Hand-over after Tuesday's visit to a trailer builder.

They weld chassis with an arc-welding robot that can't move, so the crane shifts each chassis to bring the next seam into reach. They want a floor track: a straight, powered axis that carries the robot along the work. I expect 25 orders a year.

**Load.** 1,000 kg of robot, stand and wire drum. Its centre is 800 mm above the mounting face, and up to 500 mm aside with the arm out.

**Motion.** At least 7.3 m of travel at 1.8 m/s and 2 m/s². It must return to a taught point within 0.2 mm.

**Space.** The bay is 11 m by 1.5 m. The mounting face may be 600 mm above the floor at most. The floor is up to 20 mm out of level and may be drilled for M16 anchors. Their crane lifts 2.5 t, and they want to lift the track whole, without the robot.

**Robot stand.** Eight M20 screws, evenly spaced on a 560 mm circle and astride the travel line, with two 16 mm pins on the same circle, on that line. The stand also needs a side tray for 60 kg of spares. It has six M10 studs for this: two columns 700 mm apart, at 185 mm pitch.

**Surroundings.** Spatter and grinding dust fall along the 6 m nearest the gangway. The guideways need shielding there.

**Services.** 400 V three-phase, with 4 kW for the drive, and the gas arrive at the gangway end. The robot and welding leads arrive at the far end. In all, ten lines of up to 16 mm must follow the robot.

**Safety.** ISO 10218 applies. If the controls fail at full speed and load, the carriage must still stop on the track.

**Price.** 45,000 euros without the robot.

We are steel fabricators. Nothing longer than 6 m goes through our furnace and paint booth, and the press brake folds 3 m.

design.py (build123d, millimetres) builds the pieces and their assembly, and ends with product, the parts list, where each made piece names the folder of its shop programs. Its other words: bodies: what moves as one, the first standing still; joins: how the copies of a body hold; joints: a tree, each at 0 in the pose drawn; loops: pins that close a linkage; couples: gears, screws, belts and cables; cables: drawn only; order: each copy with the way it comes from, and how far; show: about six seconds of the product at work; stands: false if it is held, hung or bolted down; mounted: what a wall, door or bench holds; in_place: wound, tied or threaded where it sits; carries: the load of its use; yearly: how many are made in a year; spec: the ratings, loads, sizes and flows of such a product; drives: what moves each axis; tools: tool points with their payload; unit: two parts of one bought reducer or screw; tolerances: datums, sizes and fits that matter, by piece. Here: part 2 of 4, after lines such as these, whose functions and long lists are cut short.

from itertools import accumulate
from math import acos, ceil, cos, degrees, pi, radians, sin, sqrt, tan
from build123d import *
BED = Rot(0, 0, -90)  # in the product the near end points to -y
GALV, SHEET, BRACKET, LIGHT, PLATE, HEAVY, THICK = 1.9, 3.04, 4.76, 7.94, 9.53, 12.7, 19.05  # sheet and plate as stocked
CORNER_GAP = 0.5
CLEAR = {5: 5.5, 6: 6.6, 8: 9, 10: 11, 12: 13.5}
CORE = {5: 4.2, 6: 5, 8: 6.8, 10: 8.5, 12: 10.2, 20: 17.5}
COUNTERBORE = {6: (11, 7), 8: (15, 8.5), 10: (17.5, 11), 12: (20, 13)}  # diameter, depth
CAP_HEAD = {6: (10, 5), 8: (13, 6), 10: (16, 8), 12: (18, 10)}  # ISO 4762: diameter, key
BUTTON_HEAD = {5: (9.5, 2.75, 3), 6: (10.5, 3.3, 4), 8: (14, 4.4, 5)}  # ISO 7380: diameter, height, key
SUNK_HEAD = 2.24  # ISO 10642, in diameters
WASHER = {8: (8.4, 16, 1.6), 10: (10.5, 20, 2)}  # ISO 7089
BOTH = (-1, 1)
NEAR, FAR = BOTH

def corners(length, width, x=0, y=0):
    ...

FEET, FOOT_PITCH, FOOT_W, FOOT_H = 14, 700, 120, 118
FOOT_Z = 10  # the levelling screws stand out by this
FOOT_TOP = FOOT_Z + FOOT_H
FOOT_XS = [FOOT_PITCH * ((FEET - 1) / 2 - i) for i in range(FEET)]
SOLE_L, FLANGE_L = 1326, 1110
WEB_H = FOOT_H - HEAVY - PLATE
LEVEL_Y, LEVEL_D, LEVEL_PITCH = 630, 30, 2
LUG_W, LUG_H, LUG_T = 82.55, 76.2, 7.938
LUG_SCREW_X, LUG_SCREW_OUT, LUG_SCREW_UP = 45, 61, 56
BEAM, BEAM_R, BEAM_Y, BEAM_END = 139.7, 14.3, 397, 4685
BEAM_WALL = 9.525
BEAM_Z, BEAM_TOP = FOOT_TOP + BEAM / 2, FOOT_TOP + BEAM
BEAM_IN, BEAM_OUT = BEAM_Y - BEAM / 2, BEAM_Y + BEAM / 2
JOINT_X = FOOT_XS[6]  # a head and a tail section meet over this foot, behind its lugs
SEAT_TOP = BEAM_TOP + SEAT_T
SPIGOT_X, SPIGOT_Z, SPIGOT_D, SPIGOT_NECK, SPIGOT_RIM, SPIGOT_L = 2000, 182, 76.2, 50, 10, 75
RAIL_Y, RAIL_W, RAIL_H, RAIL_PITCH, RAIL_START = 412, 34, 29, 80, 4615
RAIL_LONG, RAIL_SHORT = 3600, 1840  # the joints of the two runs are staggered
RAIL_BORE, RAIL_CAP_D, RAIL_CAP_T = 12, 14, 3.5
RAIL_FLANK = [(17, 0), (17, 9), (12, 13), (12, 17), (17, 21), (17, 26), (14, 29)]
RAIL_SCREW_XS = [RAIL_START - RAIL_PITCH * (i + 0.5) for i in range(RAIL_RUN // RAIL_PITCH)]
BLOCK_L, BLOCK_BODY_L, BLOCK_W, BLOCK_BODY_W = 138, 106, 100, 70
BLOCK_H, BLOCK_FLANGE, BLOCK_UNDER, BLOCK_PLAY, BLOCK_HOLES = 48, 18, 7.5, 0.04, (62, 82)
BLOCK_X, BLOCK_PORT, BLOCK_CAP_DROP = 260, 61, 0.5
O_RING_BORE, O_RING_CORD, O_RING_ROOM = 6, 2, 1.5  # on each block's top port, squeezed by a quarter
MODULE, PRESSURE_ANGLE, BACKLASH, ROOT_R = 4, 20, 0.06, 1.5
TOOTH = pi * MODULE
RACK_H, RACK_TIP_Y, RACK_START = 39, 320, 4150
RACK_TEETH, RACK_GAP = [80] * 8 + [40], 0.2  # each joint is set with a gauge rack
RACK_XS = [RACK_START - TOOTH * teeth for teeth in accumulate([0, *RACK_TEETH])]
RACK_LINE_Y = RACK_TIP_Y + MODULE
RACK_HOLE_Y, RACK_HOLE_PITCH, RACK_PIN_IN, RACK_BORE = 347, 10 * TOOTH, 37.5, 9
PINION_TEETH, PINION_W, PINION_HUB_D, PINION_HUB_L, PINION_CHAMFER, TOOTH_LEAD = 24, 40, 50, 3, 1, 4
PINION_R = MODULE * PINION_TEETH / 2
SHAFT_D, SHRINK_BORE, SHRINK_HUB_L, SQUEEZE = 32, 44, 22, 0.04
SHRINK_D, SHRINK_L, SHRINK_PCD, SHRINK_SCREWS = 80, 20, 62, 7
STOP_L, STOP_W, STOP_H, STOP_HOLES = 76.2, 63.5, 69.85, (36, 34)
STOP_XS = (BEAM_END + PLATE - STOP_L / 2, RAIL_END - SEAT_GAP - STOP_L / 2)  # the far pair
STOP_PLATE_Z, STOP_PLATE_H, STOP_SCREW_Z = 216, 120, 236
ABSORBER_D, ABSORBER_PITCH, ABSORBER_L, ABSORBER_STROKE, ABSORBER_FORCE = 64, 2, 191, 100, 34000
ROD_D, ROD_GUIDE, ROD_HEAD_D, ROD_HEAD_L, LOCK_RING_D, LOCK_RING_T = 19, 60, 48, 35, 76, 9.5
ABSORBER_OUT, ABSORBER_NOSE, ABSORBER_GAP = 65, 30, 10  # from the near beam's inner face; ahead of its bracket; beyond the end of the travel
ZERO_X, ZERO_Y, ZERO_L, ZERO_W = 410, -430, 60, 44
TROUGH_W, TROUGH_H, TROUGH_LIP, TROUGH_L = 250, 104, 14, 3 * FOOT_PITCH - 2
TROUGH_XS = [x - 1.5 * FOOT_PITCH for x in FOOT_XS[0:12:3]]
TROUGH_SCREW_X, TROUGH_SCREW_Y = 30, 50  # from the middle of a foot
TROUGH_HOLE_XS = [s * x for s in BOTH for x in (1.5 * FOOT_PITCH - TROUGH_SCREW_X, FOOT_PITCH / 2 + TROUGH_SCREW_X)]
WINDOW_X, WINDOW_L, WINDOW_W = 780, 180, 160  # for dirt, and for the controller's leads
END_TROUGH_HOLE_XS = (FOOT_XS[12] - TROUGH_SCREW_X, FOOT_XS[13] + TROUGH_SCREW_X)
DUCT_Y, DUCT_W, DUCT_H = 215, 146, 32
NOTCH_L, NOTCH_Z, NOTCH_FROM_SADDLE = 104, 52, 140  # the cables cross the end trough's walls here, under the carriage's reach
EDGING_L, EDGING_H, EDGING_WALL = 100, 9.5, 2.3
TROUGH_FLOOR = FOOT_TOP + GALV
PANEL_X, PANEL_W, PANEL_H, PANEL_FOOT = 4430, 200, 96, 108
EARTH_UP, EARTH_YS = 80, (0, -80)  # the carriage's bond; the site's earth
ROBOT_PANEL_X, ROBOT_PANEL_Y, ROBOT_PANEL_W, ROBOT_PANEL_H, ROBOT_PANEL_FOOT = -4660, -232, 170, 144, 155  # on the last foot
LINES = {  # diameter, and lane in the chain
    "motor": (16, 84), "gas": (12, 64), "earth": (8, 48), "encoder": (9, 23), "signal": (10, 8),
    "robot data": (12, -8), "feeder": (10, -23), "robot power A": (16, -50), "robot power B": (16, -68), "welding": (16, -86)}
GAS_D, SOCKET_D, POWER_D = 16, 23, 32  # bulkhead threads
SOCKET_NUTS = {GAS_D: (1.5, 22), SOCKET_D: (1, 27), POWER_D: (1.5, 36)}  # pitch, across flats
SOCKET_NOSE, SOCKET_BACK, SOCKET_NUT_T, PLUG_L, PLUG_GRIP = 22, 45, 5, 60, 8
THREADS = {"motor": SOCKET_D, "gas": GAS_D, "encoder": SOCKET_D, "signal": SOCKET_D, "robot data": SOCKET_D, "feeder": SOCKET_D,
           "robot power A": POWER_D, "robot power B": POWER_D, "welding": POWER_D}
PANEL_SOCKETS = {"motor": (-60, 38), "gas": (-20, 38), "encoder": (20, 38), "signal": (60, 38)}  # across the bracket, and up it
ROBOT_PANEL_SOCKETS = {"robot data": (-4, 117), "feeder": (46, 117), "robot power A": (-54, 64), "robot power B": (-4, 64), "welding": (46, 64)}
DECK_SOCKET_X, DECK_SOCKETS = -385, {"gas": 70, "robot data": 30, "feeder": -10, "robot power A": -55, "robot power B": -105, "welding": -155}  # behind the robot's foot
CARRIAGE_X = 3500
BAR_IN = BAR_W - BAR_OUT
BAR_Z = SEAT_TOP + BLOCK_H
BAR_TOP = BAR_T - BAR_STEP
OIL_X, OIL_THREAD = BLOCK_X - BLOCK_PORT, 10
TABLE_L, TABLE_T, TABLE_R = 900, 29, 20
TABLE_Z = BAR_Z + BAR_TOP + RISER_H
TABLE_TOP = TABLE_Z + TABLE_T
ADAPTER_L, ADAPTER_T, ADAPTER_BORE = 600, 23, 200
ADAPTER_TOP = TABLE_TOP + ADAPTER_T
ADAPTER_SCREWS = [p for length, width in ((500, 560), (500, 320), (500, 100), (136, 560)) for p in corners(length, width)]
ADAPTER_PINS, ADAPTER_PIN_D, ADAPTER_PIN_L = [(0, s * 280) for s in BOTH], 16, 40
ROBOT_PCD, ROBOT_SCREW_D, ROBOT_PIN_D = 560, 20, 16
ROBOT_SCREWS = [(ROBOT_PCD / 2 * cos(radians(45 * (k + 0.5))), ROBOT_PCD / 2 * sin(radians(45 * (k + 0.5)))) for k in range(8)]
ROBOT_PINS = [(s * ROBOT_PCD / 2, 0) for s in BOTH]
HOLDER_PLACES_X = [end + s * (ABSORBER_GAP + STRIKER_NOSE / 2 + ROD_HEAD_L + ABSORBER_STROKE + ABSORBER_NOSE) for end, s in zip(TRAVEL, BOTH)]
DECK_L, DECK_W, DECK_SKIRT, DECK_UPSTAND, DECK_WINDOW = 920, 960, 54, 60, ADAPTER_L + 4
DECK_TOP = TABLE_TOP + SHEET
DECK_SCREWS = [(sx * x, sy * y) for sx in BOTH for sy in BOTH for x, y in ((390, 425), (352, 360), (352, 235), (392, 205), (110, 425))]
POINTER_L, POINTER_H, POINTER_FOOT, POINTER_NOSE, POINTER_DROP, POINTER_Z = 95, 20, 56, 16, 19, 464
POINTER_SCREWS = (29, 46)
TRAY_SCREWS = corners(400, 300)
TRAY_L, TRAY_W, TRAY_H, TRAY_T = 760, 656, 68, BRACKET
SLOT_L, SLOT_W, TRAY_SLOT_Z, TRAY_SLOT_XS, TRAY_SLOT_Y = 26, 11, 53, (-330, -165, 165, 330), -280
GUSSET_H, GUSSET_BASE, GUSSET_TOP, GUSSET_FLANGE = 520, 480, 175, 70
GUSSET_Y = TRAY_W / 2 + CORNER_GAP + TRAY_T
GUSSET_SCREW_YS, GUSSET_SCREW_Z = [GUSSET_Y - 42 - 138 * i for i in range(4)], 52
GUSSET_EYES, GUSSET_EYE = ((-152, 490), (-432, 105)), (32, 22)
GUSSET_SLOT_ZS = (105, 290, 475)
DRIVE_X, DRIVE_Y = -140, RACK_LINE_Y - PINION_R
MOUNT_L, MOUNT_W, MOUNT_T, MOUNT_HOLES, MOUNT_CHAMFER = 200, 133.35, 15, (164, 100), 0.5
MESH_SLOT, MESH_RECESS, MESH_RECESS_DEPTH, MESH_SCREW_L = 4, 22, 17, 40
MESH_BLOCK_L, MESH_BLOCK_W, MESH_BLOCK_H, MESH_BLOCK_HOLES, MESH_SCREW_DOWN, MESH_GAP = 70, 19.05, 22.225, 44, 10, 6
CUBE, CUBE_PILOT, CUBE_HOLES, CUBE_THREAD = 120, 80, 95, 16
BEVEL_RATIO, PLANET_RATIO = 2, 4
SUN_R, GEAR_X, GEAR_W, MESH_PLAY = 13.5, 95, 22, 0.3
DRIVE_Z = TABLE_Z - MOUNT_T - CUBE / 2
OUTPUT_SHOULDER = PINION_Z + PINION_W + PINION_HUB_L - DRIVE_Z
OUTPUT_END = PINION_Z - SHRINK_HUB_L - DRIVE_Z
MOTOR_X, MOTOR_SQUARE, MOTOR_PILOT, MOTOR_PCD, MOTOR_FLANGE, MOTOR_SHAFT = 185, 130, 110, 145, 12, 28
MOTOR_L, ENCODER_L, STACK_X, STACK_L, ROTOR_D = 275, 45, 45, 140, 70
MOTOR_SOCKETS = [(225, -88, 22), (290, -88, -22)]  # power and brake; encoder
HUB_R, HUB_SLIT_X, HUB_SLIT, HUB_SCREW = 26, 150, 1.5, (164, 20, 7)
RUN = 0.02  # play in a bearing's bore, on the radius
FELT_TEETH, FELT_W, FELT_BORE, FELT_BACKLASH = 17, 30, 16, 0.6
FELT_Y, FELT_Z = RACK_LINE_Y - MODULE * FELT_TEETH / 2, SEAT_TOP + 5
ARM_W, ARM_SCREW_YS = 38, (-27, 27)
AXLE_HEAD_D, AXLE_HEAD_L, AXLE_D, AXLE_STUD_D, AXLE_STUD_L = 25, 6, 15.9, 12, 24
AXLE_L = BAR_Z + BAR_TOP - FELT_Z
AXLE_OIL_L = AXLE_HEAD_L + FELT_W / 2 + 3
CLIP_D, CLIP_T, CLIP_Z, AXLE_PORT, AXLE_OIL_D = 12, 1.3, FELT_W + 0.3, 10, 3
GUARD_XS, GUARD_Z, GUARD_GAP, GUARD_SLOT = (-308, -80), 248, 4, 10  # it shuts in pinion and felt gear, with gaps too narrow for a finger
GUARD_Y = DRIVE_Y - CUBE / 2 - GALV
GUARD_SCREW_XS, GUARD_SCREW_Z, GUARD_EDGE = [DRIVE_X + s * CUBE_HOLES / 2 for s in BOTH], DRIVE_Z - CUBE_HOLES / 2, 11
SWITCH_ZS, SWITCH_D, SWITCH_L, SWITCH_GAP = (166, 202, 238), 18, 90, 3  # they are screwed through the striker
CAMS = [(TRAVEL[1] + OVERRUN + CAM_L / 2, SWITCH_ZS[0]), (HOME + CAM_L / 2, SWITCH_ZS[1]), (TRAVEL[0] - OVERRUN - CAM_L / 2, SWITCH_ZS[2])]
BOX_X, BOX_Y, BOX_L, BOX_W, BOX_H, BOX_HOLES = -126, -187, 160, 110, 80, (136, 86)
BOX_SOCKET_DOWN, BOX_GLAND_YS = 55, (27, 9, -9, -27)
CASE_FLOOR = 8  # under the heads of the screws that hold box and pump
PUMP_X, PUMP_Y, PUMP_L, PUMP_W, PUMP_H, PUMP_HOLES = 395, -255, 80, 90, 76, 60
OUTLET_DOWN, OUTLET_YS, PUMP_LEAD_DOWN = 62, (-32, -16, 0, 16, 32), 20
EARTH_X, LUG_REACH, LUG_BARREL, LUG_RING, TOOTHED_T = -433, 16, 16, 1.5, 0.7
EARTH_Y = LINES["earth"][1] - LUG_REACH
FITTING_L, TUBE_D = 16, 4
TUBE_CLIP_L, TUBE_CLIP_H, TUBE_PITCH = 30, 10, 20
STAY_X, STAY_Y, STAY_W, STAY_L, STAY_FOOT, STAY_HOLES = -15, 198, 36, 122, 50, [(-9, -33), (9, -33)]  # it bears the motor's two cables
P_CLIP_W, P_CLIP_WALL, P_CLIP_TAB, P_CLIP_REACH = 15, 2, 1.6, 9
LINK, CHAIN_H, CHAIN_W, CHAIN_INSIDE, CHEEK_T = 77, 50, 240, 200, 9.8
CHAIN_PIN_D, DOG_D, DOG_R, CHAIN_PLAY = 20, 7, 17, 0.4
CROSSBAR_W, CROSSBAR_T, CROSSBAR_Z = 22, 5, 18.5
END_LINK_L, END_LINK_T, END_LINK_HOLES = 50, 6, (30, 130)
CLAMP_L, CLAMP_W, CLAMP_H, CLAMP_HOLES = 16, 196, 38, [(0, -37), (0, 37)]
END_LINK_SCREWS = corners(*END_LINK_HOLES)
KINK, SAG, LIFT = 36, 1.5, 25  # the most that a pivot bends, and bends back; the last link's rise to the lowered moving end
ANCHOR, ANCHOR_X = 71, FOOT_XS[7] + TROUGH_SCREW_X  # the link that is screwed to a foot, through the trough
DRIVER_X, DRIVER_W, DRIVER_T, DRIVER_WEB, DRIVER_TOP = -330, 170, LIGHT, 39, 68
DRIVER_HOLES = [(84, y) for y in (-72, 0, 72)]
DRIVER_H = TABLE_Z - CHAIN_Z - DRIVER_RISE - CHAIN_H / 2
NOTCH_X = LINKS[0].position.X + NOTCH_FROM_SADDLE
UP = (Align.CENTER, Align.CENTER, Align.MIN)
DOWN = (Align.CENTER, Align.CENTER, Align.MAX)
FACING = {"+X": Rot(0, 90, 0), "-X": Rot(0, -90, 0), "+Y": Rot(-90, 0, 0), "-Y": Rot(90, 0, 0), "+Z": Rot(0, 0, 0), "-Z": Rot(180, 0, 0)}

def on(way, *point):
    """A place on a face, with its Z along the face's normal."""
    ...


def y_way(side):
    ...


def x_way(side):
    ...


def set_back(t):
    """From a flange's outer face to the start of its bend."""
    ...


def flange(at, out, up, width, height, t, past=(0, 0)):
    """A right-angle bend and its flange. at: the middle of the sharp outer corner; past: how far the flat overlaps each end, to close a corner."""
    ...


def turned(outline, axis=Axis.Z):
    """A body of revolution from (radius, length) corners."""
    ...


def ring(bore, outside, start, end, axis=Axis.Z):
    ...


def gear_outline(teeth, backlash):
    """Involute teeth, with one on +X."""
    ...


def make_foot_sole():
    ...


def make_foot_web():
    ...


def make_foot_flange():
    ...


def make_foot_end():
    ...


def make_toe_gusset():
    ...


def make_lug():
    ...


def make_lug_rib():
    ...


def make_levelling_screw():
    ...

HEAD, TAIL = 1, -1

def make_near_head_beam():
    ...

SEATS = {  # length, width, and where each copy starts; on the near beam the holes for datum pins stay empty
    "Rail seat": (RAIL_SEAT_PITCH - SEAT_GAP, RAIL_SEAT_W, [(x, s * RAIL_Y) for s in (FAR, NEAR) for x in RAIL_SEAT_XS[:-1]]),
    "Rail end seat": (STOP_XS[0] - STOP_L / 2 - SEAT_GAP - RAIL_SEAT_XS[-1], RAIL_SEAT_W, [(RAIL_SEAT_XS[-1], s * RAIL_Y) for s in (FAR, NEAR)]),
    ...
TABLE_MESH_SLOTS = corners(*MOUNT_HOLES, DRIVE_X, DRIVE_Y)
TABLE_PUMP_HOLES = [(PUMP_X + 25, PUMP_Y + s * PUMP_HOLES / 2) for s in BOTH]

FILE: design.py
ADAPTER_MESH_HOLES = [(x, y) for x, y in TABLE_MESH_SLOTS if y < ADAPTER_L / 2]  # the mesh is set with adapter and deck in place
DECK_MESH_HOLES = [p for p in TABLE_MESH_SLOTS if p not in ADAPTER_MESH_HOLES]


def adapter_blank(thickness):
    with BuildPart() as part:
        with BuildSketch():
            RectangleRounded(ADAPTER_L, ADAPTER_L, TABLE_R)
            Circle(ADAPTER_BORE / 2, mode=Mode.SUBTRACT)
        extrude(amount=-thickness)
    return part.part


def make_adapter_plate():
    """The origin is the middle of the robot's face."""
    with BuildPart() as part:
        add(adapter_blank(ADAPTER_T))
        with Locations(*ADAPTER_SCREWS):
            CounterBoreHole(CLEAR[12] / 2, COUNTERBORE[12][0] / 2, COUNTERBORE[12][1])
        for holes, d in ((ROBOT_SCREWS, ROBOT_SCREW_D), (ROBOT_PINS, ROBOT_PIN_D), (ADAPTER_PINS, ADAPTER_PIN_D), (TRAY_SCREWS, 10), (ADAPTER_MESH_HOLES, MESH_RECESS)):
            with Locations(*holes):
                Hole(d / 2)
    return part.part


def make_reducer_seat():
    with BuildPart() as part:
        Box(MOUNT_L, MOUNT_W, MOUNT_T, align=DOWN)
        Hole(CUBE_PILOT / 2)
        chamfer(part.edges().filter_by(GeomType.CIRCLE).sort_by(Axis.Z)[0], MOUNT_CHAMFER)
        with Locations(*corners(CUBE_HOLES, CUBE_HOLES)):
            CounterBoreHole(CLEAR[8] / 2, COUNTERBORE[8][0] / 2, COUNTERBORE[8][1])
        with Locations(*corners(*MOUNT_HOLES)):
            Hole(10 / 2)
    return part.part


def make_mesh_block():
    with BuildPart() as part:
        Box(MESH_BLOCK_L, MESH_BLOCK_W, MESH_BLOCK_H, align=DOWN)
        with GridLocations(MESH_BLOCK_HOLES, 0, 2, 1):
            Hole(CLEAR[8] / 2)
        with Locations(on("-Y", 0, 0, -MESH_SCREW_DOWN)):
            Hole(8 / 2)
    return part.part


ARM_REACH = RAIL_Y - FELT_Y


def make_felt_arm():
    """Its wide end is the lid of the pinion guard."""
    left, right = GUARD_XS[0] + BLOCK_X, DRIVE_X - CUBE / 2 - GUARD_GAP + BLOCK_X
    inner, outer = GUARD_Y + GALV + GUARD_GAP - RAIL_Y, -BAR_IN - GUARD_GAP
    with BuildPart() as part:
        with BuildSketch():
            with Locations((left, inner)):
                RectangleRounded(right - left, outer - inner, 5, align=(Align.MIN, Align.MIN))
            with Locations((0, (ARM_SCREW_YS[1] - ARM_REACH) / 2)):
                SlotCenterToCenter(ARM_SCREW_YS[1] + ARM_REACH, ARM_W, rotation=90)
            with Locations(*[(0, y) for y in ARM_SCREW_YS]):
                SlotCenterToCenter(MESH_SLOT, CLEAR[8], rotation=90, mode=Mode.SUBTRACT)
        extrude(amount=LIGHT)
        with Locations((0, -ARM_REACH)):
            Hole(12.5 / 2)
    return part.part


def make_felt_axle():
    """Oil comes in at the head and leaves by the cross hole, into the felt."""
    head, r, stud, top = AXLE_HEAD_D / 2, AXLE_D / 2, AXLE_STUD_D / 2, AXLE_L + AXLE_STUD_L
    with BuildPart() as part:
        add(turned([(0, -AXLE_HEAD_L), (head, -AXLE_HEAD_L), (head, 0), (r, 0), (r, AXLE_L), (stud, AXLE_L), (stud, top - 1), (stud - 1, top), (0, top)]))
        add(ring(CLIP_D, AXLE_HEAD_D, CLIP_Z, CLIP_Z + CLIP_T + 0.05), mode=Mode.SUBTRACT)
        with Locations(on("-Z", 0, 0, -AXLE_HEAD_L)):
            CounterBoreHole(CORE[6] / 2, 6 / 2, AXLE_PORT, AXLE_OIL_L)
        with Locations(on("+X", 0, 0, FELT_W / 2)):
            Hole(AXLE_OIL_D / 2)
    return part.part


def make_pinion_guard():
    """A tray on the reducer's side, open towards the rack; the origin is under the carriage's middle, level with its floor."""
    back, (left, right) = set_back(GALV), GUARD_XS
    lip, over_rack = BEAM_IN - GUARD_GAP, RAIL_Y - BAR_IN - GUARD_GAP
    length, width, tuck = right - left - 2 * back, lip - GUARD_Y - back, back - GALV - CORNER_GAP
    tops = (BAR_Z + BAR_TOP - GUARD_GAP, DRIVE_Z - CUBE / 2 - GUARD_GAP / 2)
    low, high = SEAT_TOP - GUARD_GAP - GUARD_Z, SEAT_TOP + RACK_H + GUARD_GAP - GUARD_Z
    with BuildPart() as part:
        with Locations((left + back, GUARD_Y + back)):
            Box(length, width, GALV, align=(Align.MIN, Align.MIN, Align.MIN))
        add(flange(((left + right) / 2, GUARD_Y, 0), (0, -1, 0), (0, 0, 1), length, GUARD_SCREW_Z + GUARD_EDGE - GUARD_Z, GALV, (back, back)))
        for side, x, top in zip(BOTH, GUARD_XS, tops):
            add(flange((x, lip - width / 2, 0), (side, 0, 0), (0, 0, 1), width, top - GUARD_Z, GALV, (over_rack - lip, tuck)[::side]))
        with Locations((0, RACK_TIP_Y - GUARD_GAP, low)):  # the rack passes here
            Box(TABLE_L, RACK_H, high - low, align=(Align.CENTER, Align.MIN, Align.MIN), mode=Mode.SUBTRACT)
        with Locations((0, lip, 0)):
            Box(TABLE_L, RACK_H, low, align=(Align.CENTER, Align.MIN, Align.MIN), mode=Mode.SUBTRACT)
        with BuildSketch():  # it comes off past the felt gear's oil tube
            with Locations((-BLOCK_X, lip)):
                SlotCenterToCenter(2 * (lip - FELT_Y + MESH_SLOT), GUARD_SLOT, rotation=90)
        extrude(amount=GALV, mode=Mode.SUBTRACT)
        with Locations(*[on("+Y", x, GUARD_Y, GUARD_SCREW_Z - GUARD_Z) for x in GUARD_SCREW_XS]):
            Hole(CLEAR[8] / 2, GALV)
    return part.part


# The motor's cable with its clip's tab upward, the encoder's with it downward: diameter, height and the way of the tab
STAY_CABLES = [(LINES[line][0], DRIVE_Z + z, s) for line, (_, _, z), s in zip(("motor", "encoder"), MOTOR_SOCKETS, (1, -1))]
STAY_CLIP_HOLES = [on("-Y", 0, 0, z + s * (d / 2 + P_CLIP_REACH) - TABLE_Z) for d, z, s in STAY_CABLES]


def make_cable_stay():
    """The origin is under the plate, on the face that takes the clips."""
    with BuildPart() as part:
        with Locations((0, BRACKET - set_back(BRACKET))):
            Box(STAY_W, STAY_FOOT - set_back(BRACKET), BRACKET, align=(Align.CENTER, Align.MAX, Align.MAX))
        add(flange((0, BRACKET, 0), (0, 1, 0), (0, 0, -1), STAY_W, STAY_L, BRACKET))
        with Locations(*STAY_HOLES):
            Hole(CLEAR[6] / 2, BRACKET)
        with Locations(*STAY_CLIP_HOLES):
            Hole(6 / 2, BRACKET)
    return part.part


def make_chain_driver():
    """A folded Z; the origin is over the middle of the end link."""
    back = set_back(DRIVER_T)
    with BuildPart() as part:
        with Locations((-END_LINK_L / 2, 0)):
            Box(END_LINK_L / 2 + DRIVER_WEB - back, DRIVER_W, DRIVER_T, align=(Align.MIN, Align.CENTER, Align.MIN))
        add(flange((DRIVER_WEB, 0, 0), (1, 0, 0), (0, 0, 1), DRIVER_W, DRIVER_H - back, DRIVER_T))
        add(flange((DRIVER_WEB - DRIVER_T, 0, DRIVER_H), (0, 0, 1), (1, 0, 0), DRIVER_W, DRIVER_TOP, DRIVER_T))
        with Locations(*END_LINK_SCREWS, *CLAMP_HOLES, *DRIVER_HOLES):
            Hole(CLEAR[6] / 2)
    return part.part


# ---- Deck, tray and gussets
DECK_POINTER_HOLES = [on("+X", DECK_L / 2, ZERO_Y + y, POINTER_Z - DECK_TOP) for y in POINTER_SCREWS]


def make_deck():
    """The origin is the middle of the top face."""
    back = set_back(SHEET)
    length, width, tuck = DECK_L - 2 * back, DECK_W - 2 * back, back - SHEET - CORNER_GAP
    with BuildPart() as part:
        Box(length, width, SHEET, align=DOWN)
        for side in BOTH:
            add(flange((0, side * DECK_W / 2, 0), (0, side, 0), (0, 0, -1), length, DECK_SKIRT, SHEET, (tuck, tuck)))
        add(flange((DECK_L / 2, 0, 0), (1, 0, 0), (0, 0, -1), width, DECK_SKIRT, SHEET, (back, back)))
        add(flange((-DECK_L / 2, 0, -SHEET), (-1, 0, 0), (0, 0, 1), width, DECK_UPSTAND, SHEET))
        with BuildSketch():  # round the adapter
            RectangleRounded(DECK_WINDOW, DECK_WINDOW, TABLE_R)
        extrude(amount=-SHEET, mode=Mode.SUBTRACT)
        with Locations(*DECK_SCREWS):
            Hole(CLEAR[8] / 2, SHEET)
        with Locations(*DECK_MESH_HOLES):
            Hole(MESH_RECESS / 2, SHEET)
        for line, y in DECK_SOCKETS.items():
            with Locations((DECK_SOCKET_X, y)):
                Hole(THREADS[line] / 2 + 0.25, SHEET)
        with Locations(*DECK_POINTER_HOLES):
            Hole(CLEAR[5] / 2, SHEET)
    return part.part


def make_zero_pointer():
    back = set_back(BRACKET)
    with BuildPart() as part:
        with BuildSketch(Plane.XZ):
            low, high = -POINTER_H / 2, POINTER_H / 2
            nose, point = POINTER_L - POINTER_NOSE, low - POINTER_DROP
            Polygon((back, low), (nose, low), (nose, point), (POINTER_L, point), (POINTER_L, high), (back, high), align=None)
        extrude(amount=-BRACKET)
        add(flange((0, 0, 0), (-1, 0, 0), (0, 1, 0), POINTER_H, POINTER_FOOT, BRACKET))
        with Locations(*[on("+X", 0, y, 0) for y in POINTER_SCREWS]):
            Hole(CLEAR[5] / 2, BRACKET)
    return part.part


def make_tray():
    back = set_back(TRAY_T)
    length, width, tuck = TRAY_L - 2 * back, TRAY_W - 2 * back, back - TRAY_T - CORNER_GAP
    with BuildPart() as part:
        Box(length, width, TRAY_T, align=UP)
        for side in BOTH:
            add(flange((0, side * TRAY_W / 2, 0), (0, side, 0), (0, 0, 1), length, TRAY_H, TRAY_T, (tuck, tuck)))
            add(flange((side * TRAY_L / 2, 0, 0), (side, 0, 0), (0, 0, 1), width, TRAY_H, TRAY_T, (tuck, tuck)))
        with BuildSketch(Plane.XZ):  # strap slots
            with Locations(*[(x, TRAY_SLOT_Z) for x in TRAY_SLOT_XS]):
                SlotOverall(SLOT_L, SLOT_W)
        extrude(amount=TRAY_W, both=True, mode=Mode.SUBTRACT)
        with BuildSketch(Plane.YZ):
            with Locations((TRAY_SLOT_Y, TRAY_SLOT_Z)):
                SlotOverall(SLOT_L, SLOT_W)
            with Locations(*[(y, GUSSET_SCREW_Z) for y in GUSSET_SCREW_YS]):
                Circle(CLEAR[8] / 2)
        extrude(amount=TRAY_L, both=True, mode=Mode.SUBTRACT)
        with Locations(*TRAY_SCREWS):
            Hole(CLEAR[10] / 2, TRAY_T)
    return part.part


def make_front_gusset():
    """The origin is the foot of the outer corner."""
    back = set_back(TRAY_T)
    with BuildPart() as part:
        with BuildSketch(Plane.YZ):
            Polygon((-back, 0), (-back, GUSSET_H), (-GUSSET_TOP, GUSSET_H), (-GUSSET_BASE, TRAY_H), (-GUSSET_BASE, 0), align=None)
            with Locations(*GUSSET_EYES):
                SlotOverall(*GUSSET_EYE, rotation=90, mode=Mode.SUBTRACT)
            with Locations(*[(y - GUSSET_Y, GUSSET_SCREW_Z) for y in GUSSET_SCREW_YS]):
                Circle(CLEAR[8] / 2, mode=Mode.SUBTRACT)
        extrude(amount=TRAY_T, dir=(-1, 0, 0))
        add(flange((0, 0, GUSSET_H / 2), (0, 1, 0), (-1, 0, 0), GUSSET_H, GUSSET_FLANGE, TRAY_T))
        with BuildSketch(Plane.XZ):
            with Locations(*[(-GUSSET_FLANGE / 2, z) for z in GUSSET_SLOT_ZS]):
                SlotOverall(SLOT_L, SLOT_W)
        extrude(amount=TRAY_T, mode=Mode.SUBTRACT)
    return part.part


def make_rear_gusset():
    with BuildPart() as part:
        add(make_front_gusset())
        mirror(about=Plane.YZ, mode=Mode.REPLACE)
    return part.part


# ---- Bought: guides and rack
def rail_section(play=0):
    with BuildSketch(Plane.YZ) as sketch:
        Polygon(*RAIL_FLANK, *[(-y, z) for y, z in reversed(RAIL_FLANK)], align=None)
        if play:
            offset(amount=play, kind=Kind.INTERSECTION)
    return sketch.sketch


def make_rail(length):
    """It runs from its origin towards -X."""
    with BuildPart() as part:
        extrude(rail_section(), amount=length, dir=(-1, 0, 0))
        with Locations((-length / 2, 0, RAIL_H)), GridLocations(RAIL_PITCH, 0, length // RAIL_PITCH, 1):
            CounterBoreHole(CLEAR[8] / 2, RAIL_CAP_D / 2, RAIL_BORE)
    return part.part


def make_rail_cap():
    with BuildPart() as part:
        Cylinder(RAIL_CAP_D / 2, RAIL_CAP_T, align=DOWN)
    return part.part


def make_guide_block():
    with BuildPart() as part:
        with Locations((0, 0, BLOCK_H)):
            Box(BLOCK_BODY_L, BLOCK_W, BLOCK_FLANGE, align=DOWN)
            Box(BLOCK_BODY_L, BLOCK_BODY_W, BLOCK_H - BLOCK_UNDER, align=DOWN)
        with Locations((0, 0, BLOCK_UNDER)):  # return caps with their seals
            Box(BLOCK_L, BLOCK_BODY_W - 2, BLOCK_H - BLOCK_UNDER - BLOCK_CAP_DROP, align=UP)
        extrude(rail_section(BLOCK_PLAY), amount=BLOCK_L, both=True, mode=Mode.SUBTRACT)
        with Locations(*corners(*BLOCK_HOLES)):
            Hole(10 / 2)
        with Locations((-BLOCK_PORT, 0, BLOCK_H)):  # the top oil port, with the recess for its O-ring
            CounterBoreHole(3 / 2, O_RING_BORE / 2 + 1.1 * O_RING_CORD, O_RING_ROOM, BLOCK_H - RAIL_H)
    return part.part


def make_o_ring():
    with BuildPart() as part:
        Torus((O_RING_BORE + O_RING_CORD) / 2, O_RING_CORD / 2)
    return part.part


def make_rack(teeth):
    """One length. It runs from its origin, on the pitch line, towards -X, and ends in the middle of a gap."""
    length, slope = teeth * TOOTH, tan(radians(PRESSURE_ANGLE))
    tip, root = TOOTH / 4 - MODULE * slope, TOOTH / 4 + 1.25 * MODULE * slope
    tooth = [(root, 1.25 * MODULE), (tip, -MODULE), (-tip, -MODULE), (-root, 1.25 * MODULE)]
    flanks = [(x - TOOTH * (k + 0.5), y) for k in range(teeth) for x, y in tooth]
    start, end, holes_y = -RACK_GAP / 2, RACK_GAP / 2 - length, RACK_HOLE_Y - RACK_LINE_Y
    with BuildPart() as part:
        with BuildSketch():
            Polygon((start, RACK_H - MODULE), (start, 1.25 * MODULE), *flanks, (end, 1.25 * MODULE), (end, RACK_H - MODULE), align=None)
        extrude(amount=RACK_H, dir=(0, 0, 1))
        with Locations((-length / 2, holes_y, RACK_H)):
            with GridLocations(RACK_HOLE_PITCH, 0, round(length / RACK_HOLE_PITCH), 1):
                CounterBoreHole(10 / 2, 15 / 2, RACK_BORE)
            with GridLocations(length - 2 * RACK_PIN_IN, 0, 2, 1):
                Hole(8 / 2)
    return part.part


def make_rack_set():
    lengths = {teeth: make_rack(teeth) for teeth in set(RACK_TEETH)}
    with BuildPart() as part:
        for x, teeth in zip(RACK_XS, RACK_TEETH):
            with Locations((x - RACK_START, 0)):
                add(lengths[teeth])
    return part.part


def make_felt_gear():
    with BuildPart() as part:
        extrude(gear_outline(FELT_TEETH, FELT_BACKLASH), amount=FELT_W)
        Hole(FELT_BORE / 2)
    return part.part


def make_pinion():
    """The lower ends of its teeth are bevelled, to find the rack as the carriage is lowered."""
    height, tip, c = PINION_W + PINION_HUB_L, PINION_R + MODULE, PINION_CHAMFER
    r = (SHAFT_D - SQUEEZE) / 2  # as the shrink disc squeezes it
    with BuildPart() as part:
        extrude(gear_outline(PINION_TEETH, BACKLASH), amount=PINION_W)
        add(turned([(tip - TOOTH_LEAD, 0), (tip + 1, 0), (tip + 1, TOOTH_LEAD + 1)]), mode=Mode.SUBTRACT)
        Cylinder(PINION_HUB_D / 2, height, align=UP)
        Cylinder(SHRINK_BORE / 2, SHRINK_HUB_L, align=DOWN)
        add(turned([(0, -SHRINK_HUB_L), (r, -SHRINK_HUB_L), (r, height - c), (r + c, height), (0, height)]), mode=Mode.SUBTRACT)
    return part.part


def make_shrink_disc():
    """Its screws draw two cones together; it is drawn tight, as one piece."""
    with BuildPart() as part:
        add(ring(SHRINK_BORE - SQUEEZE, SHRINK_D, 0, SHRINK_L))
        with BuildSketch(Plane.XY.offset(SHRINK_L)):
            with PolarLocations(SHRINK_PCD / 2, SHRINK_SCREWS):
                RegularPolygon(10 / 2, 6, major_radius=False)
        extrude(amount=4)
    return part.part


# ---- Bought: the shock absorber; the origin is the nose of its body, which runs towards +Z
def make_absorber_body():
    with BuildPart() as part:
        add(turned([(0, 0), (ABSORBER_D / 2 - 1.5, 0), (ABSORBER_D / 2, 1.5), (ABSORBER_D / 2, ABSORBER_L - 1.5), (ABSORBER_D / 2 - 1.5, ABSORBER_L), (0, ABSORBER_L)]))
        Hole(ROD_D / 2 + RUN, ROD_GUIDE + ABSORBER_STROKE + 1)
    return part.part


def make_absorber_rod():
    """At the end of the stroke its head meets the body."""
    front, r = -ABSORBER_STROKE - ROD_HEAD_L, ROD_HEAD_D / 2
    return turned([(0, front), (r - 3, front), (r, front + 3), (r, -ABSORBER_STROKE), (ROD_D / 2, -ABSORBER_STROKE), (ROD_D / 2, ROD_GUIDE), (0, ROD_GUIDE)])


def make_lock_ring():
    with BuildPart() as part:
        add(ring(ABSORBER_D, LOCK_RING_D, 0, LOCK_RING_T))
        with PolarLocations(LOCK_RING_D / 2, 4):  # for a hook spanner
            Box(5, 7, 2 * LOCK_RING_T, mode=Mode.SUBTRACT)
    return part.part


# ---- Bought: the reducer; the origin is where its two axes meet, and its teeth aren't drawn
MOTOR_HOLES = corners(MOTOR_PCD / sqrt(2), MOTOR_PCD / sqrt(2))
RING_R = SUN_R * (PLANET_RATIO - 1)
CUBE_SIDE_HOLES = [(x - DRIVE_X, GUARD_SCREW_Z - DRIVE_Z) for x in GUARD_SCREW_XS]
HUB_TURN = Rot(180, 0, 0)  # the hub's screw is reached from below, with the drive in place

def make_reducer_housing():
    half = CUBE / 2
    with BuildPart() as part:
        Box(CUBE, CUBE, CUBE)
        chamfer(part.edges().filter_by(Axis.Z), 4)
        add(turned([(0, -72), (38, -72), (38, half), (CUBE_PILOT / 2 - 0.01, half), (CUBE_PILOT / 2 - 0.01, half + 5), (0, half + 5)]))
        add(turned([(0, half - 1), (55, half - 1), (55, MOTOR_X - 45), (0, MOTOR_X - 45)], Axis.X))
        with BuildSketch(Plane.YZ.offset(MOTOR_X)):
            RectangleRounded(MOTOR_SQUARE, MOTOR_SQUARE, 10)
        extrude(amount=-45)
        add(turned([(0, -72), (20.2, -72), (20.2, -64), (34, -64), (34, -42), (52, -42), (52, 36), (34, 36), (34, 58), (0, 58)]), mode=Mode.SUBTRACT)
        add(turned([(0, 0), (27, 0), (27, 60), (31, 60), (31, 84), (RING_R, 84), (RING_R, 120), (20, 120), (20, 122), (27.5, 122), (27.5, 135), (40, 135), (40, MOTOR_X - 6),
                    (MOTOR_PILOT / 2 + 0.02, MOTOR_X - 6), (MOTOR_PILOT / 2 + 0.02, MOTOR_X), (0, MOTOR_X)], Axis.X), mode=Mode.SUBTRACT)
        with Locations(*[(x, y, half) for x, y in corners(CUBE_HOLES, CUBE_HOLES)], *[on("+X", MOTOR_X, y, z) for y, z in MOTOR_HOLES]):
            Hole(8 / 2, CUBE_THREAD)
        with Locations(*[on("-Y", x, -half, z) for x, z in CUBE_SIDE_HOLES]):
            Hole(8 / 2, CUBE_THREAD)
        with Locations(HUB_TURN * Pos(*HUB_SCREW[:2], MOTOR_SQUARE / 2)):  # for the key, on to the hub's screw
            Hole(6, MOTOR_SQUARE / 2)
    return part.part


def make_output_shaft():
    """With the bevel wheel."""
    r, seat_r = SHAFT_D / 2, 20 - RUN
    return turned([(0, OUTPUT_END), (r - 1, OUTPUT_END), (r, OUTPUT_END + 1), (r, OUTPUT_SHOULDER), (seat_r, OUTPUT_SHOULDER), (seat_r, -44.95), (24, -44.95), (24, -40),
                   (48, -32), (48, -24), (32, -16), (24, -16), (24, 38.95), (seat_r, 38.95), (seat_r, 57), (0, 57)])


def make_planet_carrier():
    """With the bevel pinion and three planet pins."""
    with BuildPart() as part:
        add(turned([(0, 32), (16 - MESH_PLAY, 32), (24 - MESH_PLAY, 48), (19, 54), (19, 59.95), (15 - RUN, 59.95), (15 - RUN, 84.05),
                    (19, 84.05), (19, 86), (37, 86), (37, GEAR_X - 1), (0, GEAR_X - 1)], Axis.X))
        with BuildSketch(Plane.YZ.offset(GEAR_X - 1)):
            with PolarLocations(2 * SUN_R, 3):
                Circle(6)
        extrude(amount=GEAR_W + 2)
    return part.part


def make_planet():
    return ring(12, 2 * SUN_R - MESH_PLAY, GEAR_X, GEAR_X + GEAR_W, Axis.X)


def make_sun_shaft():
    """With the slit hub that clamps the motor's shaft."""
    r, (x, y, seat_z) = SUN_R - MESH_PLAY / 2, HUB_SCREW
    with BuildPart() as part:
        add(turned([(0, GEAR_X), (r, GEAR_X), (r, 121), (15 - RUN, 121), (15 - RUN, 135.05), (18, 135.05), (18, 138), (HUB_R, 138), (HUB_R, MOTOR_X - 9),
                    (MOTOR_SHAFT / 2, MOTOR_X - 9), (MOTOR_SHAFT / 2, 141), (0, 141)], Axis.X))
        with Locations((HUB_SLIT_X, 0)):
            Box(MOTOR_X, HUB_R, HUB_SLIT, align=(Align.MIN, Align.MIN, Align.CENTER), mode=Mode.SUBTRACT)
        with Locations((x, y, HUB_R)):
            CounterBoreHole(CLEAR[6] / 2, COUNTERBORE[6][0] / 2, HUB_R - seat_z, HUB_R)
            Hole(6 / 2)
    return part.part


def make_bearing(bore, outside, width):
    with BuildPart() as part:
        add(ring(bore, outside, 0, width))
        step = (outside - bore) / 3
        for z in (0, width - 1):  # the seals lie below the faces
            add(ring(bore + step, outside - step, z, z + 1), mode=Mode.SUBTRACT)
    return part.part


# ---- Bought: the servo motor; the origin is the middle of its flange face, and it runs towards +X
def make_motor_housing():
    with BuildPart() as part:
        with BuildSketch(Plane.YZ):
            RectangleRounded(MOTOR_SQUARE, MOTOR_SQUARE, 10)
        extrude(amount=MOTOR_FLANGE)
        with BuildSketch(Plane.YZ):
            Rectangle(MOTOR_SQUARE - 2, MOTOR_SQUARE - 2)
            Rectangle(MOTOR_SQUARE - 4, MOTOR_SQUARE - 4, rotation=45, mode=Mode.INTERSECT)
        extrude(amount=MOTOR_L)
        add(turned([(0, -5), (MOTOR_PILOT / 2, -5), (MOTOR_PILOT / 2, MOTOR_L), (52, MOTOR_L), (52, MOTOR_L + ENCODER_L - 4), (48, MOTOR_L + ENCODER_L), (0, MOTOR_L + ENCODER_L)], Axis.X))
        for x, y, z in MOTOR_SOCKETS:  # angled M23 sockets
            with Locations((x, y - 14, z)):
                Box(28, 62, 28, align=(Align.MIN, Align.MIN, Align.CENTER))
            with Locations(on("-X", x, y, z)):
                Cylinder(SOCKET_D / 2, SOCKET_NOSE, align=UP)
        add(turned([(0, -5), (16, -5), (16, 4), (31, 4), (31, 20), (58, 20), (58, 210), (26, 210), (26, 225), (50, 225), (50, MOTOR_L - 5), (12, MOTOR_L - 5), (12, MOTOR_L),
                    (44, MOTOR_L), (44, MOTOR_L + ENCODER_L - 4), (0, MOTOR_L + ENCODER_L - 4)], Axis.X), mode=Mode.SUBTRACT)
        with Locations(*[on("+X", 0, y, z) for y, z in MOTOR_HOLES]):
            Hole(CLEAR[8] / 2, MOTOR_FLANGE)
    return part.part


def make_motor_stator():
    a, b, bore = STACK_X, STACK_X + STACK_L, ROTOR_D / 2 + 0.8
    return turned([(bore, a), (39, a), (39, a - 20), (53, a - 20), (53, a), (58, a), (58, b), (53, b), (53, b + 20), (39, b + 20), (39, b), (bore, b)], Axis.X)


def make_motor_rotor():
    a, b, r, shaft = STACK_X, STACK_X + STACK_L, ROTOR_D / 2, MOTOR_SHAFT / 2
    return turned([(0, -42), (shaft - 1, -42), (shaft, -41), (shaft, 0), (15 - RUN, 0), (15 - RUN, 20.05), (18, 20.05), (18, a), (r, a), (r, b), (16, b), (16, 209.95), (12.5 - RUN, 209.95),
                   (12.5 - RUN, MOTOR_L - 8), (6, MOTOR_L - 8), (6, MOTOR_L + 22), (0, MOTOR_L + 22)], Axis.X)


def make_motor_brake():
    return ring(25.4, 100, 228, MOTOR_L - 5, Axis.X)


def make_motor_encoder():
    return ring(12.4, 60, MOTOR_L, MOTOR_L + 28, Axis.X)


# ---- Bought: electrics and lubrication
def make_switch():
    return turned([(0, 0), (SWITCH_D / 2, 0), (SWITCH_D / 2, SWITCH_L - 8), (4.5, SWITCH_L - 8), (4.5, SWITCH_L), (0, SWITCH_L)])


def make_socket(d):
    """A bulkhead socket or coupling; the origin is the face of its collar, and the line enters it from +Z."""
    r = d / 2
    return turned([(0, -SOCKET_NOSE), (r, -SOCKET_NOSE), (r, 0), (r + 3.5, 0), (r + 3.5, 5), (r + 1.5, 5), (r + 1.5, SOCKET_BACK - 8), (r - 1.5, SOCKET_BACK), (0, SOCKET_BACK)])


def make_socket_nut(d):
    return make_nut(d, SOCKET_NUTS[d][1], SOCKET_NUT_T)


def make_plug():
    """Its coupling nut screws on to a socket that ends at z = 0."""
    return turned([(SOCKET_D / 2, -PLUG_GRIP), (14, -PLUG_GRIP), (14, 14), (13, 14), (13, PLUG_L - 10), (10, PLUG_L), (0, PLUG_L), (0, 0), (SOCKET_D / 2, 0)])


def make_earth_lug():
    with BuildPart() as part:
        with BuildSketch():
            with Locations((LUG_REACH / 2, 0)):
                SlotCenterToCenter(LUG_REACH, 12)
        extrude(amount=LUG_RING)
        with Locations((LUG_REACH, 0)):
            Cylinder(4.5, LUG_BARREL, align=UP)
        Hole(CLEAR[6] / 2)
    return part.part


def make_junction_box():
    with BuildPart() as part:
        with BuildSketch():
            RectangleRounded(BOX_L, BOX_W, 8)
        extrude(amount=-BOX_H)
        with Locations((0, 0, -4)):
            Box(BOX_L - 40, BOX_W - 8, BOX_H - 8, align=DOWN, mode=Mode.SUBTRACT)
        with Locations(on("-X", -BOX_L / 2, 0, -BOX_SOCKET_DOWN)):
            Cylinder(SOCKET_D / 2, SOCKET_NOSE, align=UP)
        with Locations(*[on("+X", BOX_L / 2, y, -BOX_SOCKET_DOWN) for y in BOX_GLAND_YS]):
            Cylinder(8, FITTING_L, align=UP)
        with Locations(*[on("-Z", x, y, -BOX_H) for x, y in corners(*BOX_HOLES)]):  # outside the sealed room
            CounterBoreHole(CLEAR[6] / 2, COUNTERBORE[6][0] / 2, BOX_H - CASE_FLOOR, BOX_H)
    return part.part


def make_lubricator():
    """Pump and distributor, with the cartridge towards the middle of the carriage."""
    with BuildPart() as part:
        with BuildSketch():
            RectangleRounded(PUMP_L, PUMP_W, 6)
        extrude(amount=-PUMP_H)
        with Locations(on("+Y", 0, PUMP_W / 2, -PUMP_H / 2)):
            Cylinder(30, 80, align=UP)
        with Locations(*[on("-X", -PUMP_L / 2, y, -OUTLET_DOWN) for y in OUTLET_YS], on("-X", -PUMP_L / 2, OUTLET_YS[0], -PUMP_LEAD_DOWN)):
            Cylinder(5, FITTING_L, align=UP)
        with Locations(*[on("-Z", x - PUMP_X, y - PUMP_Y, -PUMP_H) for x, y in TABLE_PUMP_HOLES]):
            CounterBoreHole(CLEAR[6] / 2, COUNTERBORE[6][0] / 2, PUMP_H - CASE_FLOOR, PUMP_H)
    return part.part


def make_tube_fitting():
    with BuildPart() as part:
        with BuildSketch():
            RegularPolygon(5, 6, major_radius=False)
        extrude(amount=5)
        Cylinder(4.8, FITTING_L, align=UP)
        Cylinder(3, 6, align=DOWN)
        Hole(1.25)
    return part.part


def make_tube_clip():
    with BuildPart() as part:
        Box(TUBE_CLIP_L, TUBE_CLIP_H, TUBE_CLIP_H, align=DOWN)
        Hole(CLEAR[5] / 2)
        with Locations(*[on("+Y", s * TUBE_PITCH / 2, 0, -TUBE_CLIP_H / 2) for s in BOTH]):
            Hole(TUBE_D / 2)
    return part.part


def make_p_clip(d):
    """The origin is under its screw hole; the cable runs along X."""
    r, away = d / 2 + P_CLIP_WALL, d / 2 + P_CLIP_REACH
    with BuildPart() as part:
        with BuildSketch(Plane.YZ):
            with Locations((-away, 0)):
                Rectangle(away + 6, P_CLIP_TAB, align=(Align.MIN, Align.MIN))
            with Locations((-away, r)):
                Circle(r)
                Circle(d / 2, mode=Mode.SUBTRACT)
        extrude(amount=P_CLIP_W / 2, both=True)
        Hole(CLEAR[6] / 2)
    return part.part


def make_edge_protector():
    """The origin is on the sheet's edge, which runs along X; the sheet lies below it."""
    with BuildPart() as part:
        with BuildSketch(Plane.YZ):
            with Locations((0, EDGING_WALL)):
                RectangleRounded(GALV + 2 * EDGING_WALL, EDGING_H, 2, align=(Align.CENTER, Align.MAX))
            Rectangle(GALV, EDGING_H, align=(Align.CENTER, Align.MAX), mode=Mode.SUBTRACT)
        extrude(amount=EDGING_L / 2, both=True)
    return part.part


# ---- Bought: the cable chain; inner and outer links take turns
PIVOTS = [(s * LINK / 2, 0) for s in BOTH]
OUTER_CHEEK = Plane.XZ.offset(CHAIN_W / 2 - CHEEK_T)


def crossbars(length):
    with BuildPart() as part:
        with Locations(*[(0, 0, s * CROSSBAR_Z) for s in BOTH]):
            Box(CROSSBAR_W, length, CROSSBAR_T)
    return part.part


def outer_cheeks():
    with BuildPart() as part:
        with BuildSketch(OUTER_CHEEK):
            SlotCenterToCenter(LINK, CHAIN_H)
            with Locations(*PIVOTS):
                Circle((CHAIN_PIN_D + CHAIN_PLAY) / 2, mode=Mode.SUBTRACT)
        extrude(amount=CHEEK_T)
        mirror(about=Plane.XZ)
    return part.part


def inner_cheeks(back):
    """They carry the pins, and the curved slots that limit the bend; back: how far that is the other way."""
    inside = Plane.XZ.offset(CHAIN_INSIDE / 2)
    slots = [CenterArc(pivot, DOG_R, 90 - (90 + back) * s, s * (KINK + back)) for s, pivot in zip(BOTH, PIVOTS)]
    with BuildPart() as part:
        with BuildSketch(inside):
            SlotCenterToCenter(LINK, CHAIN_H)
            for slot in slots:
                SlotArc(slot.edge(), DOG_D + 1.5 * CHAIN_PLAY, mode=Mode.SUBTRACT)
        extrude(amount=CHEEK_T)
        with BuildSketch(inside):
            with Locations(*PIVOTS):
                Circle(CHAIN_PIN_D / 2)
        extrude(amount=(CHAIN_W - CHAIN_INSIDE) / 2)
        mirror(about=Plane.XZ)
    return part.part


def make_inner_link(back=SAG):
    with BuildPart() as part:
        add(inner_cheeks(back))
        add(crossbars(CHAIN_INSIDE))
    return part.part


def make_anchor_link():
    """An inner link with a base in place of its crossbars."""
    with BuildPart() as part:
        add(inner_cheeks(SAG))
        with Locations((0, 0, -CHAIN_H / 2)):
            Box(END_LINK_L, CHAIN_INSIDE, END_LINK_T, align=UP)
        with GridLocations(0, 2 * TROUGH_SCREW_Y, 1, 2):
            Hole(CLEAR[6] / 2)
    return part.part


def make_outer_link():
    """Its dogs run in the slots of the inner links."""
    with BuildPart() as part:
        with BuildSketch(OUTER_CHEEK):
            with GridLocations(LINK - 2 * DOG_R, 0, 2, 1):
                Circle(DOG_D / 2)
        extrude(amount=-CHEEK_T)
        mirror(about=Plane.XZ)
        add(outer_cheeks())
        add(crossbars(CHAIN_W - 2 * CHEEK_T))
    return part.part


def make_end_link():
    """A pivoting bracket: it has no dogs, and a base to be screwed down by."""
    with BuildPart() as part:
        add(outer_cheeks())
        with Locations((0, 0, CHAIN_H / 2)):
            Box(END_LINK_L, CHAIN_INSIDE - 4, END_LINK_T, align=DOWN)
            Box(CROSSBAR_W, CHAIN_W - 2 * CHEEK_T, END_LINK_T, align=DOWN)
        with Locations(*END_LINK_SCREWS):
            Hole(6 / 2)
        with Locations(*CLAMP_HOLES):
            Hole(CLEAR[6] / 2)
    return part.part


def make_cable_clamp():
    """It stands on the end link's base and takes the pull off the plugs."""
    with BuildPart() as part:
        with Locations((0, 0, CHAIN_H / 2 - END_LINK_T)):
            Box(CLAMP_L, CLAMP_W, CLAMP_H, align=DOWN)
        for d, lane in LINES.values():
            with Locations(on("+X", 0, lane, 0)):
                Hole(d / 2)
        with Locations(*[(x, y, CLAMP_H / 2) for x, y in CLAMP_HOLES]):  # the threads are in its outer half
            CounterBoreHole(6 / 2, CLEAR[6] / 2, CLAMP_H / 2)
    return part.part


# ---- Bought: fasteners
def keyed(body, key, top, depth):
    with BuildPart() as part:
        add(body)
        with BuildSketch(Plane.XY.offset(top)):
            RegularPolygon(key / 2, 6, major_radius=False)
        extrude(amount=-depth, mode=Mode.SUBTRACT)
    return part.part


def make_cap_screw(d, length):
    head, key = CAP_HEAD[d]
    return keyed(turned([(0, -length), (d / 2, -length), (d / 2, 0), (head / 2, 0), (head / 2, 0.9 * d), (head / 2 - 0.1 * d, d), (0, d)]), key, d, 0.55 * d)


def make_button_screw(d, length):
    head, height, key = BUTTON_HEAD[d]
    return keyed(turned([(0, -length), (d / 2, -length), (d / 2, 0), (head / 2, 0), (head / 2, 0.15 * height), (0.38 * head, 0.7 * height), (0.62 * key, height), (0, height)]), key, height, 0.6 * height)


def make_sunk_screw(d, length):
    r = SUNK_HEAD * d / 2
    return keyed(turned([(0, -length), (d / 2, -length), (d / 2, d / 2 - r), (r, 0), (0, 0)]), 0.6 * d, 0, 0.4 * d)


def make_set_screw(d, length):
    return keyed(turned([(0, -length), (d / 2 - 0.6, -length), (d / 2, 0.6 - length), (d / 2, 0), (0, 0)]), d / 2, 0, 0.6 * d)


def make_nut(d, across, height):
    r, drop = across / 2, 0.1 * across * tan(radians(30))
    with BuildPart() as part:
        with BuildSketch():
            RegularPolygon(r, 6, major_radius=False)
        extrude(amount=height)
        add(turned([(d / 2, 0), (r - 0.01, 0), (1.2 * r, drop), (1.2 * r, height - drop), (r - 0.01, height), (d / 2, height)]), mode=Mode.INTERSECT)
    return part.part


def make_nylon_insert_nut(d, across, height, collar):
    with BuildPart() as part:
        add(make_nut(d, across, height))
        add(turned([(d / 2, height), (0.47 * across, height), (0.4 * across, collar), (d / 2, collar)]))
    return part.part


def make_washer(d):
    bore, outside, t = WASHER[d]
    return ring(bore, outside, 0, t)


def make_toothed_washer():
    with BuildPart() as part:
        add(ring(6.4, 11, 0, TOOTHED_T))
        with PolarLocations(5.5, 12):
            Box(2, 0.6, 2 * TOOTHED_T, mode=Mode.SUBTRACT)
    return part.part


def make_dowel(d, length):
    r, c = d / 2, d / 10
    return turned([(0, 0), (r - c, 0), (r, c), (r, length - c), (r - c, length), (0, length)])


def make_e_clip():
    with BuildPart() as part:
        add(ring(CLIP_D, 23, 0, CLIP_T))
        Box(23, 0.84 * CLIP_D, 2 * CLIP_T, align=(Align.MIN, Align.CENTER, Align.CENTER), mode=Mode.SUBTRACT)
    return part.part


# ---- Where the copies stand
def turn(side):
    """Parts of the near side are those of the far side, turned round."""
    return Rot(0, 0, 0 if side == FAR else 180)


def meshing(x, teeth):
    """The turn that puts a wheel's tooth into a gap of the rack."""
    return Rot(0, 0, (90 + degrees((x - RACK_START) / (MODULE * teeth / 2))) % 360)


UPRIGHT = Plane.YZ.location
TOES = [Pos(x, 0, FOOT_Z) * turn(s) for x in FOOT_XS for s in BOTH]
LUGS = [toe * Pos(0, BEAM_OUT, FOOT_H) for toe in TOES]
CAPS = [Pos(e * BEAM_END, s * BEAM_Y, BEAM_Z) * turn(e) * UPRIGHT for e in (HEAD, TAIL) for s in BOTH]
SPIGOTS = [on(y_way(s), e * SPIGOT_X, s * BEAM_OUT, SPIGOT_Z) for e in (HEAD, TAIL) for s in BOTH]
SPLICES = [Pos(JOINT_X, s * (BEAM_IN + BEAM_WALL), BEAM_Z) * FACING[y_way(-s)] for s in BOTH]
SEAT_PLACES = {name: [Pos(x, y, BEAM_TOP) for x, y in starts] for name, (_, _, starts) in SEATS.items()}
STOPS = [Pos(x, s * BEAM_Y, BEAM_TOP + STOP_H) for x in STOP_XS for s in BOTH]
STOP_PLATES = [Pos(BEAM_END + PLATE + LIGHT, s * BEAM_Y, STOP_PLATE_Z) * UPRIGHT for s in BOTH]
HOLDERS = [Pos(x, -BEAM_IN, BEAM_Z) * Rot(0, 180 * (end == TAIL), 0) for x, end in zip(HOLDER_PLACES_X, BOTH)]
ABSORBERS = [holder * on("+X", -ABSORBER_NOSE, ABSORBER_OUT, 0) for holder in HOLDERS]
CAM_PLACES = [on("+Y", x, PLATE - BEAM_IN, z) for x, z in CAMS]
LONG_RAILS = [(RAIL_START - RAIL_SHORT * (s == NEAR) - i * RAIL_LONG, s * RAIL_Y) for s in BOTH for i in range(2)]
SHORT_RAILS = [(RAIL_START - 2 * RAIL_LONG * (s == FAR), s * RAIL_Y) for s in BOTH]
RAIL_SCREWS = [(x, s * RAIL_Y) for s in BOTH for x in RAIL_SCREW_XS]
TROUGH_SCREWS = [(x + h, y) for x in TROUGH_XS for h in TROUGH_HOLE_XS for y in (-TROUGH_SCREW_Y, TROUGH_SCREW_Y, DUCT_Y)]
TROUGH_SCREWS += [(x, s * TROUGH_SCREW_Y) for x in END_TROUGH_HOLE_XS for s in BOTH]
PANEL_SCREWS = [(x, y) for x, y in TROUGH_SCREWS if x > PANEL_X and y != DUCT_Y]
ANCHOR_SCREWS = [(ANCHOR_X, s * TROUGH_SCREW_Y) for s in BOTH]
TROUGH_SCREWS = [p for p in TROUGH_SCREWS if p not in PANEL_SCREWS + ANCHOR_SCREWS]
PANEL, ROBOT_PANEL = Pos(PANEL_X, 0, TROUGH_FLOOR), Pos(ROBOT_PANEL_X, ROBOT_PANEL_Y, FOOT_TOP)
BED_SOCKETS = {line: bracket * on("+X", SHEET, y, z) for bracket, row in ((PANEL, PANEL_SOCKETS), (ROBOT_PANEL, ROBOT_PANEL_SOCKETS)) for line, (y, z) in row.items()}
SADDLE_INSIDE = TROUGH_W / 2 - GALV - BRACKET
PANEL_EARTH, SITE_EARTH = [PANEL * on("+X", SHEET, y, EARTH_UP) * Rot(0, 0, 90) for y in EARTH_YS]
EDGINGS = [Pos(NOTCH_X, s * (TROUGH_W - GALV) / 2, FOOT_TOP + NOTCH_Z) for s in BOTH]
EDGINGS += [on("-X", TROUGH_XS[0] + WINDOW_X + WINDOW_L / 2, 0, FOOT_TOP + GALV / 2) * Rot(0, 0, 90)]

CARRIAGE = Pos(CARRIAGE_X, 0, 0)
BARS = [CARRIAGE * turn(s) * Pos(0, RAIL_Y, BAR_Z) for s in BOTH]
BLOCKS = [bar * Pos(s * BLOCK_X, 0, -BLOCK_H) * turn(s) for bar in BARS for s in BOTH]
TABLE = CARRIAGE * Pos(0, 0, TABLE_TOP)
UNDER = CARRIAGE * Pos(0, 0, TABLE_Z)
DRIVE = CARRIAGE * Pos(DRIVE_X, DRIVE_Y, DRIVE_Z)
OUTPUT = DRIVE * meshing(CARRIAGE_X + DRIVE_X, PINION_TEETH)
MOTOR = DRIVE * Pos(MOTOR_X, 0, 0)
FELT = CARRIAGE * Pos(-BLOCK_X, FELT_Y, FELT_Z)
ARM = BARS[1] * Pos(-BLOCK_X, 0, BAR_TOP)
BOX = UNDER * Pos(BOX_X, BOX_Y, 0)
PUMP = UNDER * Pos(PUMP_X, PUMP_Y, 0)
ADAPTER = TRAY = CARRIAGE * Pos(0, 0, ADAPTER_TOP)
TOP_SOCKETS = {line: TABLE * on("-Z", DECK_SOCKET_X, y, 0) for line, y in DECK_SOCKETS.items()}
TABLE_EARTH = UNDER * on("-Z", EARTH_X, EARTH_Y, 0) * Rot(0, 0, -90)
EARTH_SEATS = [PANEL_EARTH * Pos(0, 0, LUG_RING), TABLE_EARTH * Pos(0, 0, LUG_RING), SITE_EARTH]
STAY = UNDER * Pos(STAY_X, STAY_Y)
P_CLIPS = [STAY * hole * turn(s) for hole, (_, _, s) in zip(STAY_CLIP_HOLES, STAY_CABLES)]
SWITCH_FACE = PLATE + SWITCH_GAP - BEAM_IN
GUSSET_SCREWS = [TRAY * on(x_way(s), s * (TRAY_L / 2 + TRAY_T), y, GUSSET_SCREW_Z) for s in BOTH for y in GUSSET_SCREW_YS]
PLUGS = [MOTOR * on("-X", x - SOCKET_NOSE, y, z) for x, y, z in MOTOR_SOCKETS] + [BOX * on("-X", -BOX_L / 2 - SOCKET_NOSE, 0, -BOX_SOCKET_DOWN)]
FITTINGS = [bar * Pos(s * OIL_X, 0, BAR_TOP) for bar in BARS for s in BOTH] + [FELT * on("-Z", 0, 0, -AXLE_HEAD_L)]


def sockets(line):
    """Where a line starts on the bed and, if it is the robot's, where it ends in the deck."""
    return [places[line] for places in (BED_SOCKETS, TOP_SOCKETS) if line in places]


def socket_nuts(d):
    return [place * on("-Z", 0, 0, -SHEET) for places in (BED_SOCKETS, TOP_SOCKETS) for line, place in places.items() if THREADS[line] == d]


def placed(piece, places):
    return [BED * place * piece for place in places]


if __name__ == "__main__":
    assembly = Compound(children=[
        *placed(make_foot_sole(), [Pos(x, 0, FOOT_Z) for x in FOOT_XS]),  # Foot sole
        *placed(make_foot_web(), [on("+X", x, 0, FOOT_Z + HEAVY + WEB_H / 2) for x in FOOT_XS]),  # Foot web
        *placed(make_foot_flange(), [Pos(x, 0, FOOT_TOP) for x in FOOT_XS]),  # Foot flange
        *placed(make_foot_end(), [toe * on("-Y", 0, FLANGE_L / 2, HEAVY + WEB_H / 2) for toe in TOES]),  # Foot end
        *placed(make_toe_gusset(), [toe * Pos(s * (FOOT_W - PLATE) / 2, FLANGE_L / 2, HEAVY) * UPRIGHT for toe in TOES for s in BOTH]),  # Toe gusset
        *placed(make_levelling_screw(), [toe * Pos(0, LEVEL_Y, -FOOT_Z) for toe in TOES]),  # Levelling screw
        *placed(make_nut(LEVEL_D, 46, 15), [toe * Pos(0, LEVEL_Y, HEAVY) for toe in TOES]),  # Lock nut
        *placed(make_lug(), LUGS),  # Lug
        *placed(make_lug_rib(), [lug * Pos(0, LUG_T, LUG_T) * UPRIGHT for lug in LUGS]),  # Lug rib
        *placed(make_cap_screw(10, 20), [lug * Pos(s * LUG_SCREW_X, LUG_SCREW_OUT, LUG_T) for lug in LUGS for s in BOTH]),  # Foot screw
        *placed(make_cap_screw(10, 20), [lug * on("+Y", s * LUG_SCREW_X, LUG_T, LUG_SCREW_UP) for lug in LUGS for s in BOTH]),  # Beam screw
        BED * Pos(JOINT_X, -BEAM_Y, BEAM_Z) * make_near_head_beam(),  # Near head beam-1
